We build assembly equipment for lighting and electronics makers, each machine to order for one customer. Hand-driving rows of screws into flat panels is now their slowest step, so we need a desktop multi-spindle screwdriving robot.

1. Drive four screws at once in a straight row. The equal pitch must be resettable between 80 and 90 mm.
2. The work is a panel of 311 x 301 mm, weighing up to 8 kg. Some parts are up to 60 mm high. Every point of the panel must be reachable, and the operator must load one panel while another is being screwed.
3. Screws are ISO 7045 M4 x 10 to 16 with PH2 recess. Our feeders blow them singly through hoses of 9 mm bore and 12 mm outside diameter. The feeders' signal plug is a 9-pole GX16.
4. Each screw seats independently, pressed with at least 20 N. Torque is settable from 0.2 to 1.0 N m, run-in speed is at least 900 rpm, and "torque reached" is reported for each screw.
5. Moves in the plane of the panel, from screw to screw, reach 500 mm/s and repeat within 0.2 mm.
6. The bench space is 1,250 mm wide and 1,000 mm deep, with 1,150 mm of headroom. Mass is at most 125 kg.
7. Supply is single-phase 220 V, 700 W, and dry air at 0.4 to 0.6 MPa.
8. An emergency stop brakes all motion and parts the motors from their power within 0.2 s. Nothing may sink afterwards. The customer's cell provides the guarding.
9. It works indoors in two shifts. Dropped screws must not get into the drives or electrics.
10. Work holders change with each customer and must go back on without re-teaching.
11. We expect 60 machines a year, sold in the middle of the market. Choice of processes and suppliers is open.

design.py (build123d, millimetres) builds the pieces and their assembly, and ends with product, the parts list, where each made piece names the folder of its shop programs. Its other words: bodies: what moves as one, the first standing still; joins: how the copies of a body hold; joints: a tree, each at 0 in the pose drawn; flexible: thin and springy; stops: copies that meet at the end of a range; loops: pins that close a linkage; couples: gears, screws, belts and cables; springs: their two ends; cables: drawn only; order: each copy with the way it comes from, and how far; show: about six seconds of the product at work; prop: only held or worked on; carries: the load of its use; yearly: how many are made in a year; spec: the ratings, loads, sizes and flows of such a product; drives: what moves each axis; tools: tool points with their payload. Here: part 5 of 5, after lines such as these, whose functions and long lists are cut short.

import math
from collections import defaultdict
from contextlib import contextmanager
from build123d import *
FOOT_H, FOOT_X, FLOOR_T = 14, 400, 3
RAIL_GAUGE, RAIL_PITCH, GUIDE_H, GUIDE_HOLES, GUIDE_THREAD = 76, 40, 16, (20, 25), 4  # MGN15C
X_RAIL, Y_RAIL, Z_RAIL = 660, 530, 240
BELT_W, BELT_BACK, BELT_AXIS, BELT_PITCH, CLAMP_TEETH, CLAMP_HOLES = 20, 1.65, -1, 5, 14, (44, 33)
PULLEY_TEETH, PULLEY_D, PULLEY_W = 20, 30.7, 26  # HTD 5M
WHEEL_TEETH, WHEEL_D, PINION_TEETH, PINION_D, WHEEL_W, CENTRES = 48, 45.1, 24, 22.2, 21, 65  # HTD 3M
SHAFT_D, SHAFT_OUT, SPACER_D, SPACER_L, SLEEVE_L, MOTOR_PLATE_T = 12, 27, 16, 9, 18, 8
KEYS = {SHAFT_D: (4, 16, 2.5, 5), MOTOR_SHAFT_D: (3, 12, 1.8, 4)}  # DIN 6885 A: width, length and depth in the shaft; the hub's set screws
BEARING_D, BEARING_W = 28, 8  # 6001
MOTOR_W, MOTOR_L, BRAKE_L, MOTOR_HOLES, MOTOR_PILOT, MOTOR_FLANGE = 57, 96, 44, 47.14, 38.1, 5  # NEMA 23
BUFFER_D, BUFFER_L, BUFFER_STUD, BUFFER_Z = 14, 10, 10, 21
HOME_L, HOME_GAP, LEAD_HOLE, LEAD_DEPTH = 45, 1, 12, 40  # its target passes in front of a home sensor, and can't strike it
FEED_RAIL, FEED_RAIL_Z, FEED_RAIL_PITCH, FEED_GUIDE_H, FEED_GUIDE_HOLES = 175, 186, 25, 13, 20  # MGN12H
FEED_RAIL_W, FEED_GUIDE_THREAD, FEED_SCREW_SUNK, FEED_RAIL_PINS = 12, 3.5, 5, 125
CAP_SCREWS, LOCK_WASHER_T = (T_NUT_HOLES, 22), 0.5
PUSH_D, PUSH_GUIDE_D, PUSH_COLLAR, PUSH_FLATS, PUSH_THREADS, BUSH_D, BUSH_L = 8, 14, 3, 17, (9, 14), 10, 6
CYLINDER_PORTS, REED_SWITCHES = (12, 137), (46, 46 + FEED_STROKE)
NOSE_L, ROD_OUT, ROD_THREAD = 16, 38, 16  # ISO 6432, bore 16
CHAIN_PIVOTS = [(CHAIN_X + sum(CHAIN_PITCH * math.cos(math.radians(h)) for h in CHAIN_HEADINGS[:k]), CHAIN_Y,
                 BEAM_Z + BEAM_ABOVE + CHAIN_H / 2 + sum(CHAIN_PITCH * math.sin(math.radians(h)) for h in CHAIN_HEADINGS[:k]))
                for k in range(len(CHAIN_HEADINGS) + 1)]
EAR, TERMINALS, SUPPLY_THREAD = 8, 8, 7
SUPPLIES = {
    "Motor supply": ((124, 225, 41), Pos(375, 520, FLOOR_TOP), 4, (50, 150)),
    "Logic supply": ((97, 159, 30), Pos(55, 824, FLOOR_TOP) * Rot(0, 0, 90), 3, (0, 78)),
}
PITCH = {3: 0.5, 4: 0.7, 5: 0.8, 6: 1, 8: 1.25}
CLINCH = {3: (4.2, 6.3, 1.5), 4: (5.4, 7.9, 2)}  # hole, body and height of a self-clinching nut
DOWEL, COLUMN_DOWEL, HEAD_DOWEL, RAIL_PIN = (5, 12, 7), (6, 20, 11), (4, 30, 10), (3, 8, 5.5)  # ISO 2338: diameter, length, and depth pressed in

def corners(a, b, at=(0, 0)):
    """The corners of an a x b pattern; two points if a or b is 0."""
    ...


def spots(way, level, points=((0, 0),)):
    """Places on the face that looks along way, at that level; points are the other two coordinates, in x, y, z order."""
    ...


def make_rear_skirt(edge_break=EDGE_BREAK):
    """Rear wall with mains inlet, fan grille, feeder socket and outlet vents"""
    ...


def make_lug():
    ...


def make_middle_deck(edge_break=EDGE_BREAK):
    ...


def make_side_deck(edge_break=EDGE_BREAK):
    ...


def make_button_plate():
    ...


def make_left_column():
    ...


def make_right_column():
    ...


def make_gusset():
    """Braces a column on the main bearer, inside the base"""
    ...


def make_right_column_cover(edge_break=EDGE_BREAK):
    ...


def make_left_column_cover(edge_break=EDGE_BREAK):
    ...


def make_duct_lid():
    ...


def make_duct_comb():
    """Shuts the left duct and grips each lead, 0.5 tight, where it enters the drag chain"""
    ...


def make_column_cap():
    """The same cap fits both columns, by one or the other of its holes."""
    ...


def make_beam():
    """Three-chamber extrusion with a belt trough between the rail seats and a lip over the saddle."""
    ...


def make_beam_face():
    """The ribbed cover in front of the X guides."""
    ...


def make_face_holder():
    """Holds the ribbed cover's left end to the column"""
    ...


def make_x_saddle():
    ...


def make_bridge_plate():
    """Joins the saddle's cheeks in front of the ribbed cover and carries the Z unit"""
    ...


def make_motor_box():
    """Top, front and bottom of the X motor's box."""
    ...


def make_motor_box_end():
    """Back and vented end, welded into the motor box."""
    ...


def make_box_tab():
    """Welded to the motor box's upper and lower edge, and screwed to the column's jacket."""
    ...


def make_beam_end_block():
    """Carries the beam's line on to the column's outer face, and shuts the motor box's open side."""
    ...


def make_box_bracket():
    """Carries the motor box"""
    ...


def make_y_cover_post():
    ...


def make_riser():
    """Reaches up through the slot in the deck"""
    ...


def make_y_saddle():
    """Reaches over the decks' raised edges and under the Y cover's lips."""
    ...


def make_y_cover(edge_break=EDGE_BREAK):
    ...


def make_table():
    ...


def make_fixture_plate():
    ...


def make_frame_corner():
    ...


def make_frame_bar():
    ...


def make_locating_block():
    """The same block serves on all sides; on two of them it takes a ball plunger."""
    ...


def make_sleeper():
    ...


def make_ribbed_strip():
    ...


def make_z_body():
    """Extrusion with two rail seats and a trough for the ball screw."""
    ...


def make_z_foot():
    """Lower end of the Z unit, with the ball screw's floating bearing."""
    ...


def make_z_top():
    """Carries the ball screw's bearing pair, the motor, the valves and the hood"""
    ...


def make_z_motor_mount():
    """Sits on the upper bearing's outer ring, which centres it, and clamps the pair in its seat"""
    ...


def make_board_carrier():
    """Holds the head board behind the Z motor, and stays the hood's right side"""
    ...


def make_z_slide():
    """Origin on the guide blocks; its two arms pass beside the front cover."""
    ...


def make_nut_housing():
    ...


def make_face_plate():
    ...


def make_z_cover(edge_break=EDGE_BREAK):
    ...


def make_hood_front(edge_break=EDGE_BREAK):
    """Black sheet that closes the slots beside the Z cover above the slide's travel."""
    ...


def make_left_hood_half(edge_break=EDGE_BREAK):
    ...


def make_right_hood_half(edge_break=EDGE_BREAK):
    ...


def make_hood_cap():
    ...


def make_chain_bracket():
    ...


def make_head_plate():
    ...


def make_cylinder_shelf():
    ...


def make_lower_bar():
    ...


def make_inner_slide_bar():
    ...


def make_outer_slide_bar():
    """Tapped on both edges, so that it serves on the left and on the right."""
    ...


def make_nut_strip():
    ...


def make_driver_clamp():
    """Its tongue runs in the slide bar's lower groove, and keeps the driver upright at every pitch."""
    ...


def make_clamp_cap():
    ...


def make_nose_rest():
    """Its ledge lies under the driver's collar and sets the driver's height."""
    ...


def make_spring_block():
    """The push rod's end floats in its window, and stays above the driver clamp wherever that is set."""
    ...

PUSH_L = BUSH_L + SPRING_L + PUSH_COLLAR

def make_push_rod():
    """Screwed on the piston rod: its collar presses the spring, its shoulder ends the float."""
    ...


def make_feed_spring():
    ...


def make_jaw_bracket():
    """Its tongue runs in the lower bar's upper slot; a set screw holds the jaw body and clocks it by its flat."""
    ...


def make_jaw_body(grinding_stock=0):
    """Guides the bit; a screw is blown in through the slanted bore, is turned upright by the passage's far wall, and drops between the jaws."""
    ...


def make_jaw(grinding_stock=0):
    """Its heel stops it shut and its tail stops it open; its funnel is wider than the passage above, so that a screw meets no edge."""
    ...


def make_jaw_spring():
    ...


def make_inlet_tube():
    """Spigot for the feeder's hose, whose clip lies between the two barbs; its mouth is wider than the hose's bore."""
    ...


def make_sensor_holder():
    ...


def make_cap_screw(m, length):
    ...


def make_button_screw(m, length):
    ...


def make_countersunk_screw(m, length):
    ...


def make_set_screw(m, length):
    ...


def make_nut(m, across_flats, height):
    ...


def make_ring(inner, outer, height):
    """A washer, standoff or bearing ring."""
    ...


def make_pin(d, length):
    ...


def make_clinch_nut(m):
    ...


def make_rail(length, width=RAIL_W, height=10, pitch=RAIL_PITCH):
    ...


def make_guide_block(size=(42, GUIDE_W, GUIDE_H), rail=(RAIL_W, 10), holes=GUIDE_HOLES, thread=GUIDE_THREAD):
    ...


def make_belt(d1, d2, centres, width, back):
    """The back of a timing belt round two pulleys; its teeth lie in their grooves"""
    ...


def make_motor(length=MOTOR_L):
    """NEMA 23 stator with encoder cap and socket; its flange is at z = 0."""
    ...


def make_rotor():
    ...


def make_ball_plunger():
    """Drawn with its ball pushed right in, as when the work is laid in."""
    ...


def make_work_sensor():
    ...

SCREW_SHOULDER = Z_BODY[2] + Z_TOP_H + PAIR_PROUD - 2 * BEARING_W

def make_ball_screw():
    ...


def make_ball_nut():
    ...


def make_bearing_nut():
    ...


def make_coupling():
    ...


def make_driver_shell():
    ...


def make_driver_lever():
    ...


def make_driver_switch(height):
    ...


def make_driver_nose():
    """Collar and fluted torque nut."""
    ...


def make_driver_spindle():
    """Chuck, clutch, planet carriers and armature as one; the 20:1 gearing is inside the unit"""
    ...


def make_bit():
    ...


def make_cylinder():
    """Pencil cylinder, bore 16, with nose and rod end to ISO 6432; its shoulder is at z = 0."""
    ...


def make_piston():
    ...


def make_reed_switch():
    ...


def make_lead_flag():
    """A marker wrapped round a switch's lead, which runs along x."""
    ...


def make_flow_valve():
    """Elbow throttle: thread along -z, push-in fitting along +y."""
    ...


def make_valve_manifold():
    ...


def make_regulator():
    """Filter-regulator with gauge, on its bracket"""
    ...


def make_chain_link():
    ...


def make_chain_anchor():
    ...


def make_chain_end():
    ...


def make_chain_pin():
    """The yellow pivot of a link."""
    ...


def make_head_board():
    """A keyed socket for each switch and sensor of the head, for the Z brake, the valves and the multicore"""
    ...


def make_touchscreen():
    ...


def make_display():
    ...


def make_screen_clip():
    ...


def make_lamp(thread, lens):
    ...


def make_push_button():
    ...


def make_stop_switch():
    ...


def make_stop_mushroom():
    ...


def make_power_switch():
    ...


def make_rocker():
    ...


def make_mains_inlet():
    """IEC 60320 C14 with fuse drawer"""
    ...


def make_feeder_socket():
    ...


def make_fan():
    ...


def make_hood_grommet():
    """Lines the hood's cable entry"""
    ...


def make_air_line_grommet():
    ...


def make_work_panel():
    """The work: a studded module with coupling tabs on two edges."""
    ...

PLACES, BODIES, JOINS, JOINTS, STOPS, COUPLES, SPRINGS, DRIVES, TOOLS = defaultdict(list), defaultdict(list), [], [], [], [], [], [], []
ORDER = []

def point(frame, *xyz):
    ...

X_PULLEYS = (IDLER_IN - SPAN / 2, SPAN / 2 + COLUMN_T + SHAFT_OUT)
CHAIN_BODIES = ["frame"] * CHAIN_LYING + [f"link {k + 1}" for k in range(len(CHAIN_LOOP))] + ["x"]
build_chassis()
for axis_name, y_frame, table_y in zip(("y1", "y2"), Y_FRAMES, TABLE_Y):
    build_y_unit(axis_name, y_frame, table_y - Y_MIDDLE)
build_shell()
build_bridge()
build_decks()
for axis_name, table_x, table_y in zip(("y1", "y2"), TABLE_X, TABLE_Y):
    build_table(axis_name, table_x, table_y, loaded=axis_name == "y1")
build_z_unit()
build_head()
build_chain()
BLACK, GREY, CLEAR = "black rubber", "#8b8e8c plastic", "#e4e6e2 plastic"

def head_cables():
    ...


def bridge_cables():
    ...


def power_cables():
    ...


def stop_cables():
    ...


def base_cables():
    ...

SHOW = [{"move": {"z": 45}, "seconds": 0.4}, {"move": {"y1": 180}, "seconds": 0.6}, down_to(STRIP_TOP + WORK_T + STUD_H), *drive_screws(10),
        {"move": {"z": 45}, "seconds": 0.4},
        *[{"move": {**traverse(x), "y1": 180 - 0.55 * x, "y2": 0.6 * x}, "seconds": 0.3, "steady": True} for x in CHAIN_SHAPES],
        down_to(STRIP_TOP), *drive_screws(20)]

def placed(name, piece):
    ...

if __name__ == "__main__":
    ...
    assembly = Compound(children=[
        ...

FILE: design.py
        *placed("Rear skirt", make_rear_skirt()),  # Rear skirt
        *placed("Lug", make_lug()),  # Lug
        *placed("Y cover post", make_y_cover_post()),  # Y cover post
        *placed("Button plate", make_button_plate()),  # Button plate
        *placed("Red lamp", make_lamp(10, 13)),  # Red lamp
        *placed("Panel nut M10", make_nut(10, 13, 3)),  # Panel nut M10
        *placed("Green lamp", make_lamp(16, 19)),  # Green lamp
        *placed("Panel nut M16", make_nut(16, 19, 3)),  # Panel nut M16
        *placed("Push button", make_push_button()),  # Push button
        *placed("Panel nut M19", make_nut(19, 22, 3)),  # Panel nut M19
        *placed("Stop switch", make_stop_switch()),  # Stop switch
        *placed("Stop mushroom", make_stop_mushroom()),  # Stop mushroom
        *placed("Panel nut M22", make_nut(22, 25, 3)),  # Panel nut M22
        *placed("Touchscreen", make_touchscreen()),  # Touchscreen
        *placed("Display", make_display()),  # Display
        *placed("Screen clip", make_screen_clip()),  # Screen clip
        *placed("Power switch", make_power_switch()),  # Power switch
        *placed("Rocker", make_rocker()),  # Rocker
        *placed("Mains inlet", make_mains_inlet()),  # Mains inlet
        *placed("Feeder socket", make_feeder_socket()),  # Feeder socket
        *placed("Fan", make_fan()),  # Fan
        *placed("Button screw M4x20", make_button_screw(4, 20)),  # Button screw M4x20
        *placed("Button screw M4x8", make_button_screw(4, 8)),  # Button screw M4x8
        *placed("Middle deck", make_middle_deck()),  # Middle deck
        *placed("Side deck", make_side_deck()),  # Side deck
        *placed("Toothed washer M3", make_ring(3.2, 6, 0.4)),  # Toothed washer M3
        *placed("Riser", make_riser()),  # Riser
        *placed("Y saddle", make_y_saddle()),  # Y saddle
        *placed("Cap screw M5x45", make_cap_screw(5, 45)),  # Cap screw M5x45
        *placed("Y cover", make_y_cover()),  # Y cover
        *placed("Button screw M3x8", make_button_screw(3, 8)),  # Button screw M3x8
        *placed("Table", make_table()),  # Table
        *placed("Fixture dowel", make_pin(6, 16)),  # Fixture dowel
        *placed("Fixture plate", make_fixture_plate()),  # Fixture plate
        *placed("Frame corner", make_frame_corner()),  # Frame corner
        *placed("Frame bar", make_frame_bar()),  # Frame bar
        *placed("Cap screw M4x16", make_cap_screw(4, 16)),  # Cap screw M4x16
        *placed("Locating block", make_locating_block()),  # Locating block
        *placed("Ball plunger", make_ball_plunger()),  # Ball plunger
        *placed("Cap screw M5x12", make_cap_screw(5, 12)),  # Cap screw M5x12
        *placed("Sleeper", make_sleeper()),  # Sleeper
        *placed("Ribbed strip", make_ribbed_strip()),  # Ribbed strip
        *placed("Countersunk screw M3x25", make_countersunk_screw(3, 25)),  # Countersunk screw M3x25
        *placed("Work panel", make_work_panel()),  # Work panel
        *placed("Left column", make_left_column()),  # Left column
        *placed("Gusset", make_gusset()),  # Gusset
        *placed("Cap screw M8x25", make_cap_screw(8, 25)),  # Cap screw M8x25
        *placed("Cap screw M8x35", make_cap_screw(8, 35)),  # Cap screw M8x35
        *placed("Right column", make_right_column()),  # Right column
        *placed("Beam", make_beam()),  # Beam
        *placed("X rail", make_rail(X_RAIL)),  # X rail
        *placed("Regulator", make_regulator()),  # Regulator
        *placed("X belt", make_belt(PULLEY_D, PULLEY_D, X_PULLEYS[1] - X_PULLEYS[0], BELT_W, BELT_BACK)),  # X belt
        *placed("X saddle", make_x_saddle()),  # X saddle
        *placed("Beam face", make_beam_face()),  # Beam face
        *placed("Face holder", make_face_holder()),  # Face holder
        *placed("Duct comb", make_duct_comb()),  # Duct comb
        *placed("Left column cover", make_left_column_cover()),  # Left column cover
        *placed("Air line grommet", make_air_line_grommet()),  # Air line grommet
        *placed("Right column cover", make_right_column_cover()),  # Right column cover
        *placed("Duct lid", make_duct_lid()),  # Duct lid
        *placed("Column cap", make_column_cap()),  # Column cap
        *placed("Cap screw M3x14", make_cap_screw(3, 14)),  # Cap screw M3x14
        *placed("Beam end block", make_beam_end_block()),  # Beam end block
        *placed("Cap screw M4x25", make_cap_screw(4, 25)),  # Cap screw M4x25
        *placed("Box bracket", make_box_bracket()),  # Box bracket
        *placed("Motor box", make_motor_box()),  # Motor box
        *placed("Motor box end", make_motor_box_end()),  # Motor box end
        *placed("Box tab", make_box_tab()),  # Box tab
        *placed("Z body", make_z_body()),  # Z body
        *placed("Bridge plate", make_bridge_plate()),  # Bridge plate
        *placed("Z rail", make_rail(Z_RAIL)),  # Z rail
        *placed("Ball screw", make_ball_screw()),  # Ball screw
        *placed("Ball nut", make_ball_nut()),  # Ball nut
        *placed("Nut housing", make_nut_housing()),  # Nut housing
        *placed("Z slide", make_z_slide()),  # Z slide
        *placed("Z foot", make_z_foot()),  # Z foot
        *placed("Bearing 6000 outer ring", make_ring(15.2, 26, BEARING_W)),  # Bearing 6000 outer ring
        *placed("Bearing 6000 inner ring", make_ring(10, 15.1, BEARING_W)),  # Bearing 6000 inner ring
        *placed("Z top", make_z_top()),  # Z top
        *placed("Bearing 7001 outer ring", make_ring(17.2, BEARING_D, BEARING_W)),  # Bearing 7001 outer ring
        *placed("Bearing 7001 inner ring", make_ring(12, 17.1, BEARING_W)),  # Bearing 7001 inner ring
        *placed("Cap screw M5x25", make_cap_screw(5, 25)),  # Cap screw M5x25
        *placed("Bearing nut", make_bearing_nut()),  # Bearing nut
        *placed("Coupling", make_coupling()),  # Coupling
        *placed("Z motor mount", make_z_motor_mount()),  # Z motor mount
        *placed("Brake motor", make_motor(MOTOR_L + BRAKE_L)),  # Brake motor
        *placed("Brake motor rotor", make_rotor()),  # Brake motor rotor
        *placed("Cap screw M4x70", make_cap_screw(4, 70)),  # Cap screw M4x70
        *placed("Board carrier", make_board_carrier()),  # Board carrier
        *placed("Head board", make_head_board()),  # Head board
        *placed("Valve manifold", make_valve_manifold()),  # Valve manifold
        *placed("Cap screw M6x16", make_cap_screw(6, 16)),  # Cap screw M6x16
        *placed("Left hood half", make_left_hood_half()),  # Left hood half
        *placed("Right hood half", make_right_hood_half()),  # Right hood half
        *placed("Clinch nut M4", make_clinch_nut(4)),  # Clinch nut M4
        *placed("Hood grommet", make_hood_grommet()),  # Hood grommet
        *placed("Hood cap", make_hood_cap()),  # Hood cap
        *placed("Hood front", make_hood_front()),  # Hood front
        *placed("Z cover", make_z_cover()),  # Z cover
        *placed("Chain bracket", make_chain_bracket()),  # Chain bracket
        *placed("Face plate", make_face_plate()),  # Face plate
        *placed("Dowel 4x30", make_pin(*HEAD_DOWEL[:2])),  # Dowel 4x30
        *placed("Dowel 3x8", make_pin(*RAIL_PIN[:2])),  # Dowel 3x8
        *placed("Head plate", make_head_plate()),  # Head plate
        *placed("Lower bar", make_lower_bar()),  # Lower bar
        *placed("Nut strip", make_nut_strip()),  # Nut strip
        *placed("Sensor holder", make_sensor_holder()),  # Sensor holder
        *placed("Work sensor", make_work_sensor()),  # Work sensor
        *placed("Feed rail", make_rail(FEED_RAIL, 12, 8, FEED_RAIL_PITCH)),  # Feed rail
        *placed("Feed guide block", make_guide_block((45, 27, FEED_GUIDE_H), (12, 8), (FEED_GUIDE_HOLES, FEED_GUIDE_HOLES), FEED_GUIDE_THREAD)),  # Feed guide block
        *placed("Outer slide bar", make_outer_slide_bar()),  # Outer slide bar
        *placed("Spring block", make_spring_block()),  # Spring block
        *placed("Rod bush", make_ring(PUSH_D, BUSH_D + 0.04, BUSH_L)),  # Rod bush
        *placed("Feed spring", make_feed_spring()),  # Feed spring
        *placed("Push rod", make_push_rod()),  # Push rod
        *placed("Large washer M4", make_ring(4.3, 12, 1)),  # Large washer M4
        *placed("Cap screw M3x8", make_cap_screw(3, 8)),  # Cap screw M3x8
        *placed("Inner slide bar", make_inner_slide_bar()),  # Inner slide bar
        *placed("Cylinder shelf", make_cylinder_shelf()),  # Cylinder shelf
        *placed("Cylinder", make_cylinder()),  # Cylinder
        *placed("Piston", make_piston()),  # Piston
        *placed("Reed switch", make_reed_switch()),  # Reed switch
        *placed("Lead flag", make_lead_flag()),  # Lead flag
        *placed("Nose nut", make_nut(16, 22, 6)),  # Nose nut
        *placed("Thin nut M6", make_nut(6, 10, 3.2)),  # Thin nut M6
        *placed("Flow valve", make_flow_valve()),  # Flow valve
        *placed("Driver clamp", make_driver_clamp()),  # Driver clamp
        *placed("Nose rest", make_nose_rest()),  # Nose rest
        *placed("Cap screw M4x45", make_cap_screw(4, 45)),  # Cap screw M4x45
        *placed("Lock washer", make_ring(4.3, 7, LOCK_WASHER_T)),  # Lock washer
        *placed("Cap screw M4x65", make_cap_screw(4, 65)),  # Cap screw M4x65
        *placed("Driver shell", make_driver_shell()),  # Driver shell
        *placed("Driver spindle", make_driver_spindle()),  # Driver spindle
        *placed("Driver nose", make_driver_nose()),  # Driver nose
        *placed("Driver lever", make_driver_lever()),  # Driver lever
        *placed("Driver reverse switch", make_driver_switch(30)),  # Driver reverse switch
        *placed("Driver power switch", make_driver_switch(16)),  # Driver power switch
        *placed("Clamp cap", make_clamp_cap()),  # Clamp cap
        *placed("Cap screw M3x25", make_cap_screw(3, 25)),  # Cap screw M3x25
        *placed("Jaw body", make_jaw_body()),  # Jaw body
        *placed("Inlet tube", make_inlet_tube()),  # Inlet tube
        *placed("Jaw spring", make_jaw_spring()),  # Jaw spring
        *placed("Jaw", make_jaw()),  # Jaw
        *placed("Jaw pin", make_ring(1.2, 2, 14)),  # Jaw pin
        *placed("Jaw bracket", make_jaw_bracket()),  # Jaw bracket
        *placed("Set screw M4x8", make_set_screw(4, 8)),  # Set screw M4x8
        *placed("Bit", make_bit()),  # Bit
        *placed("Chain anchor", make_chain_anchor()),  # Chain anchor
        *placed("Chain link", make_chain_link()),  # Chain link
        *placed("Chain pin", make_chain_pin()),  # Chain pin
        *placed("Chain end", make_chain_end()),  # Chain end
    ])

# ---------------------------------------------------------------- product
ALU, EXTRUDED, STEEL_SHEET, STEEL = "aluminium 6061-T6", "aluminium 6063-T6", "steel DC01", "mild steel S235"
SHELL_GREY, LIGHT_GREY, SILVER, BRIGHT = "#c6c5bd paint", "#dcdbd7 paint", "#e0dede anodised aluminium", "aluminium"
GUIDE_15, GUIDE_12, BALL_SCREW = "linear guide MGN15C", "linear guide MGN12H", "ball screw SFU1610, ends machined"
STEPPER, BRAKE_STEPPER = "closed-loop stepper motor NEMA 23, 2 N m, 48 V 4 A, 1000-line encoder, keyed shaft", "closed-loop stepper motor NEMA 23, 2 N m, 48 V 4 A, encoder, spring-applied brake"
IDLER, CHAIN = "idler pulley HTD 5M 20 teeth with two ball bearings", "drag chain 34 x 40, pitch 50, with end brackets"
DRIVER = "electric screwdriver, motor 30 V 48 W, planetary gears, clutch 0.1 to 1.2 N m"
AIR_CYLINDER, HMI = "pneumatic cylinder 16 x 60, cushioned, with two reed switches", "touchscreen 7 inch 24 V 8 W with clips"
EMERGENCY_STOP, MAINS_SWITCH = "emergency stop button 22 mm, two break contacts 24 V", "rocker switch, two poles, 250 V 16 A"


def made(material, finish, *names):
    return {name: {"folder": name.lower().replace(" ", "_"), "material": material, "finish": finish} for name in names}


def bought(what, material, finish, grams=None, *threads):
    return {"bought": what, "material": material, "finish": finish, **({"grams": grams} if grams else {}), **({"threads": sum(threads, [])} if threads else {})}


def threaded(places, d, pitch, depth, male=False):
    return [{"male": male, "d": d, "pitch": pitch, "from": point(at), "to": point(at, 0, 0, -depth)} for at in places]


def hub_threads(d, hole):
    m = KEYS[hole][-1]
    return threaded(spots("+Y", d / 2), m, PITCH[m], (d - hole) / 2 - 1.7) + threaded(spots("+X", d / 2), m, PITCH[m], (d - hole) / 2)


def supply_threads(name):
    *_, m, holes = SUPPLIES[name]
    return threaded(spots("-Z", 0, corners(*holes)), m, PITCH[m], SUPPLY_THREAD)


def stud(d, pitch, depth, top=0):
    return threaded(spots("+Z", top), d, pitch, depth, male=True)


product = {
    "name": "Desktop four-spindle screwdriving robot",
    "yearly": 60,
    "pieces": {
        **made(STEEL_SHEET, SHELL_GREY, "Base top", "Front skirt", "Rear skirt", "Middle deck", "Side deck", "Motor box", "Motor box end", "Box tab"),
        **made(STEEL, SHELL_GREY, "Lug", "Box bracket", "Face holder"),
        **made(STEEL, "black paint", "Chain bracket"),
        **made("aluminium 5052-H32", BRIGHT, "Floor"),
        **made("rubber EPDM", BLACK, "Duct comb"),
        **made(STEEL_SHEET, LIGHT_GREY, "Left column cover", "Right column cover", "Duct lid", "Y cover", "Left hood half", "Right hood half", "Z cover"),
        **made(STEEL_SHEET, "black paint", "Hood front", "Board carrier"),
        **made("aluminium 5052-H32", "#4f9bd8 paint", "Button plate"),
        **made(EXTRUDED, SILVER, "Beam", "Beam face", "Y bed", "Z body"),
        **made(EXTRUDED, "#5a5552 anodised aluminium", "Ribbed strip"),
        **made(ALU, SILVER, "Left column", "Right column", "X saddle", "Bridge plate", "Bearing housing", "Motor plate", "Idler fork", "Belt clamp", "Stop block",
               "Y front end", "Y rear end", "Y cover post", "Y carriage", "Riser", "Y saddle", "Table", "Locating block", "Z foot", "Z top", "Z motor mount", "Z slide",
               "Nut housing", "Face plate", "Head plate", "Cylinder shelf", "Lower bar", "Inner slide bar", "Outer slide bar", "Driver clamp", "Clamp cap", "Nose rest",
               "Spring block", "Sensor holder", "Beam end block"),
        **made(ALU, BRIGHT, "Front bearer", "Main bearer", "Gusset", "Fixture plate", "Frame corner", "Frame bar", "Sleeper", "Jaw bracket", "Spacer", "Bearing sleeve", "Outer sleeve"),
        **made(ALU, "#1e1e20 anodised aluminium", "Column cap", "Hood cap"),
        **made("steel C45", "steel", "Drive shaft"),
        "Push rod": {"folder": "push_rod", "material": "stainless steel 303", "finish": "stainless steel", "threads": threaded(spots("+Z", PUSH_L), 6, 1, PUSH_THREADS[1])},
        **made("free-cutting steel 11SMnPb30", "blackened steel", "Inlet tube"),
        **made(STEEL, "zinc steel", "Nut strip"),
        **made("tool steel O1", "steel", "Jaw body", "Jaw"),
        **made("spring steel", "steel", "Feed spring", "Jaw spring"),
        **made("FR4", "green plastic", "Interface board", "Head board"),
        "X rail": bought(GUIDE_15, "steel", "steel"),
        "Y rail": bought(GUIDE_15, "steel", "steel"),
        "Z rail": bought(GUIDE_15, "steel", "steel"),
        "Guide block": bought(GUIDE_15, "steel", "steel", 59, threaded(spots("+Z", GUIDE_H, corners(*GUIDE_HOLES)), 3, 0.5, GUIDE_THREAD)),
        "Feed rail": bought(GUIDE_12, "steel", "steel"),
        "Feed guide block": bought(GUIDE_12, "steel", "steel", 54, threaded(spots("+Z", FEED_GUIDE_H, corners(FEED_GUIDE_HOLES, FEED_GUIDE_HOLES)), 3, 0.5, FEED_GUIDE_THREAD)),
        "Motor": bought(STEPPER, "steel", "black paint", 900),
        "Motor rotor": bought(STEPPER, "steel", "steel", 300),
        "Brake motor": bought(BRAKE_STEPPER, "steel", "black paint", 1300),
        "Brake motor rotor": bought(BRAKE_STEPPER, "steel", "steel", 300),
        **{name: bought(f"timing pulley HTD {what}, keyed", "aluminium", BRIGHT, None, hub_threads(d, hole)) for name, what, d, hole in (
            ("Drive pulley", "5M 20 teeth", PULLEY_D, SHAFT_D), ("Reduction wheel", "3M 48 teeth", WHEEL_D, SHAFT_D), ("Motor pinion", "3M 24 teeth", PINION_D, 8))},
        "Idler": bought(IDLER, "aluminium", BRIGHT),
        "Idler races": bought(IDLER, "steel", "steel"),
        "X belt": bought("timing belt HTD 5M 20 wide, steel cord, cut to 1785", "rubber", BLACK),
        "Y belt": bought("timing belt HTD 5M 20 wide, steel cord, cut to 1255", "rubber", BLACK),
        "Reduction belt": bought("timing belt HTD 240-3M-15", "rubber", BLACK),
        **{f"Key {width}x{length}": bought(f"parallel key DIN 6885 A {width} x {width} x {length}", "steel", "steel") for width, length, *_ in KEYS.values()},
        "Buffer": bought("urethane stop buffer 14 x 10 with stud M6", "steel", "#d9d8d2 plastic", None, stud(6, 1, BUFFER_STUD)),
        "Ball plunger": bought("ball plunger M6 x 14 with strong spring, at least 15 N with its ball pressed in 0.5", "steel", "steel", None, stud(6, 1, 14)),
        "Home sensor": bought("flush inductive sensor M8 24 V, range 2 mm on all metals", "brass", "steel", 15, stud(8, 1, HOME_L)),
        "Sensor nut": {"bought": "ISO4035 M8x1"},
        "Work sensor": bought("photoelectric sensor M12 24 V", "ABS", "black plastic", None, stud(12, 1, 19, 19)),
        "Ball screw": bought(BALL_SCREW, "steel", "steel", None, stud(12, 1, 11, SCREW_SHOULDER + 25)),
        "Ball nut": bought(BALL_SCREW, "steel", "steel"),
        "Bearing nut": bought("bearing lock nut M12 x 1", "steel", "blackened steel", None, threaded(spots("+Z", 8), 12, 1, 8)),
        "Coupling": bought("clamp coupling 25 x 30, bores 8 and 10", "aluminium", BRIGHT),
        "Driver shell": bought(DRIVER, "ABS", "#ee7428 plastic", 230),
        "Driver spindle": bought(DRIVER, "steel", "steel", 220),
        "Driver nose": bought(DRIVER, "ABS", "black plastic", 50),
        "Driver lever": bought(DRIVER, "ABS", "#2b2b2b plastic"),
        "Driver reverse switch": bought(DRIVER, "ABS", "black plastic"),
        "Driver power switch": bought(DRIVER, "ABS", "#c8202e plastic"),
        "Bit": bought("screwdriver bit PH2, shank 4", "steel", "steel"),
        "Cylinder": bought(AIR_CYLINDER, "stainless steel", "stainless steel", 95, stud(16, 1.5, NOSE_L), threaded(spots("+X", 9.5, [(0, z) for z in CYLINDER_PORTS]), 5, 0.8, 5)),
        "Piston": bought(AIR_CYLINDER, "stainless steel", "stainless steel", 45, stud(6, 1, ROD_THREAD, ROD_THREAD - ROD_OUT)),
        "Reed switch": bought(AIR_CYLINDER, "ABS", "black plastic"),
        "Lead flag": {**bought("wrap-round cable marker band", "PVC", "#d3cf2a plastic"), "flexible": True},
        "Flow valve": bought("elbow flow control valve M5, tube 4", "brass", "chrome", 12, stud(5, 0.8, 4)),
        "Valve manifold": bought("manifold with four 5/2 spring-return solenoid valves 24 V 1 W", "aluminium", BRIGHT, 320),
        "Regulator": bought("filter-regulator G1/4 with gauge", "aluminium", "grey plastic", 280),
        **{name: bought(CHAIN, "PA6", "#303032 plastic") for name in ("Chain anchor", "Chain link", "Chain end")},
        "Chain pin": bought(CHAIN, "PA6", "#d9d22e plastic"),
        "Motor supply": bought("switching power supply 230 V to 48 V 600 W", "aluminium", BRIGHT, 1050, supply_threads("Motor supply")),
        "Logic supply": bought("switching power supply 230 V to 24 V 150 W", "aluminium", BRIGHT, 480, supply_threads("Logic supply")),
        "Driver supply": bought("screwdriver supply 230 V to 30 V 60 W with start and torque signals", "ABS", "black plastic", 250),
        "Stepper drive": bought("closed-loop stepper drive 48 V 7 A", "aluminium", "black paint", 280),
        "Controller": bought("four-axis motion controller 24 V 6 W, 32 inputs, 24 outputs", "steel", "dark grey paint", 520),
        "Contactor": bought("contactor, three poles 20 A at 230 V AC or 48 V DC, mirror contact, coil 24 V", "PA6", "grey plastic", 220),
        "Safety relay": bought("two-channel safety relay 24 V with feedback loop, one instant and three contacts delayed 0.1 s", "PA6", "yellow plastic", 240),
        "DIN rail": bought("top-hat rail EN 60715 TH35-7.5, 190 long", "steel", "zinc steel"),
        "End clamp": bought("end clamp for top-hat rail", "PA6", "grey plastic"),
        "Terminal block": bought("four-conductor terminal block 4 mm2, 800 V 32 A, with plug-in bridge", "PA6", "grey plastic"),
        "Earth terminal": bought("four-conductor earth terminal 4 mm2, bonded to its rail", "PA6", "#7fb23a plastic"),
        "Touchscreen": bought(HMI, "ABS", "#1c1d1f plastic", 600),
        "Display": bought(HMI, "glass", "#e9eef8 plastic"),
        "Screen clip": bought(HMI, "steel", "zinc steel", None, threaded(spots("+Z", 5, [(6, 0)]), 4, 0.7, 5)),
        "Red lamp": bought("signal lamp 10 mm 24 V red", "PC", "#7d1420 plastic", None, stud(10, 1, 26)),
        "Green lamp": bought("signal lamp 16 mm 24 V green", "PC", "#125a36 plastic", None, stud(16, 1, 26)),
        "Push button": bought("metal push button 19 mm 24 V", "stainless steel", "chrome", 25, stud(19, 1, 30)),
        "Stop switch": bought(EMERGENCY_STOP, "PA6", "black plastic", None, stud(22, 1, 38)),
        "Stop mushroom": bought(EMERGENCY_STOP, "PC", "#d9182c plastic"),
        **{f"Panel nut M{m}": bought(f"panel nut M{m} x 1", "brass", "steel", None, threaded(spots("+Z", 3), m, 1, 3)) for m in (10, 16, 19, 22)},
        "Power switch": bought(MAINS_SWITCH, "PA6", "black plastic"),
        "Rocker": bought(MAINS_SWITCH, "PC", "#f0202a plastic"),
        "Mains inlet": bought("mains inlet IEC C14 250 V with 6.3 A fuse", "PA6", "black plastic"),
        "Feeder socket": bought("panel socket GX16, 9 poles", "zinc", "steel", None, stud(16, 1, 14)),
        "Fan": bought("fan 60 x 15 24 V 2 W", "PA6", "black plastic"),
        "Hood grommet": bought("cable grommet for a 56 x 30 opening", "rubber", BLACK),
        "Toothed washer": bought("toothed lock washer DIN 6797 M4", "steel", "zinc steel"),
        "Toothed washer M3": bought("toothed lock washer DIN 6797 M3", "steel", "zinc steel"),
        "Earth tag": bought("ring terminal M4", "copper", "steel"),
        "Foot": bought("machine foot 44 x 15 with stud M8", "PA6", BLACK, None, stud(8, 1.25, 18, FOOT_H + 18)),
        "Work panel": {**bought("studded module, the work", "PC", "#151615 plastic", 900), "prop": True},
        **{f"Bearing {size} {part} ring": {"bought": f"BEARING {size}"} for size in (6000, 6001) for part in ("inner", "outer")},
        **{f"Bearing 7001 {part} ring": bought("angular contact ball bearing 7001, sealed, matched DB with light preload", "steel", "steel", grams) for part, grams in (("inner", 7), ("outer", 15))},
        **{name: {"bought": f"{standard} {name.split()[-1]}"} for kind, standard in (
            ("Cap screw", "ISO4762"), ("Button screw", "ISO7380"), ("Countersunk screw", "ISO10642"), ("Set screw", "ISO4026")) for name in PLACES if name.startswith(kind)},
        "Nut M4": {"bought": "ISO4032 M4"},
        "Thin nut M6": {"bought": "ISO4035 M6"},
        **{f"Clinch nut M{m}": {"bought": f"CLINCH M{m}"} for m in CLINCH},
        "Earth stud": {"bought": "STUD M4x10"},
        "Lock washer": bought("serrated safety washer 4.3 x 7", "steel", "blackened steel"),
        "Nose nut": bought("thin nut M16 x 1.5", "steel", "zinc steel", None, threaded(spots("+Z", 6), 16, 1.5, 6)),
        "Rod bush": bought("PTFE-lined plain bush ISO 3547 8 x 10 x 6", "steel", "steel"),
        "Air line grommet": bought("cable grommet for a 12 mm hole", "rubber", BLACK),
        "Standoff": {"bought": "STANDOFF M3x10"},
        "Idler pin": {"bought": "ISO2338 8x40"},
        "Fixture dowel": {"bought": "ISO2338 6x16"},
        **{name: {"bought": f"ISO2338 {name.split()[-1]}"} for name in PLACES if name.startswith("Dowel")},
        "Jaw pin": bought("spring pin ISO 8752 2 x 14", "steel", "steel"),  # 2.3 across when free, drawn as fitted
        "Large washer M4": bought("washer ISO 7093 M4", "steel", "zinc steel"),
    },
    "bodies": dict(BODIES),
    "joins": JOINS,
    "joints": JOINTS,
    "stops": STOPS,
    "loops": [{"between": CHAIN_BODIES[-2:], "at": list(CHAIN_PIVOTS[-1]), "axis": [0, 1, 0]}],
    "couples": COUPLES,
    "springs": SPRINGS,
    "drives": DRIVES,
    "tools": TOOLS,
    # 220 V, 3.2 A: fused inlet, two-pole rocker, then the L, N and earth terminals on the right rail. Three-core leads go on to the
    #   48 V and the 24 V supply, and through both contactors to the left rail's terminals and the four driver supplies. Shell, floor and
    #   earth terminal each have a stud of their own, the decks their toothed washers; outside the base nothing carries more than 48 V.
    # 48 V, 12.5 A (motor supply): through a pole of each contactor, in series, and the 48 V terminals to four stepper drives of 4 A a phase.
    #   X: a motor and encoder lead up the right column. Y1, Y2: one such lead each, over the main bearer. Z: two leads through the drag chain.
    # 30 V, 2 A, four times (driver supplies): a grey lead to each driver through the chain and the arch;
    #   a signal lead from the controller starts each, only while the axes stand still, and reports its torque.
    # 24 V, 6.5 A (logic supply): controller, touchscreen, fan, safety relay and interface board. The board switches four valves
    #   (0.04 A each), the Z brake (0.2 A) and both lamps. Valves, brake, eight reed switches, Z home and work sensor plug into the head board
    #   and share one multicore; the X and Y home sensors, four buttons and the feeders' socket go straight to the controller.
    #   Each axis homes at 20 mm/s, and the controller's limits then keep it within its travel.
    # The stop button opens both channels of the safety relay (stop category 1). Its instant contact has the controller brake the axes,
    #   in 0.06 s and 16 mm from full speed, and stop the drivers. After 0.1 s the delayed contacts drop both contactors and the board's coil supply:
    #   the drives are parted from the 48 V supply and its stored energy, the Z brake closes and the cylinders draw back.
    #   The contactors' mirror contacts lie in the relay's reset loop, so that it doesn't reset if one has welded.
    # Air, 0.5 MPa: regulator, blue tube through the chain, manifold, two clear tubes and flow valves to each cylinder.
    "cables": power_cables() + stop_cables() + base_cables() + bridge_cables() + head_cables(),
    "order": ORDER,
    "show": SHOW,
    "carries": [{"on": [f"Fixture plate-{n}"], "newtons": 310} for n in (1, 2)],  # 8 kg of work, and four bits pressing
    "spec": {"grams": 100000, "volts": 220, "watts": 700},
}
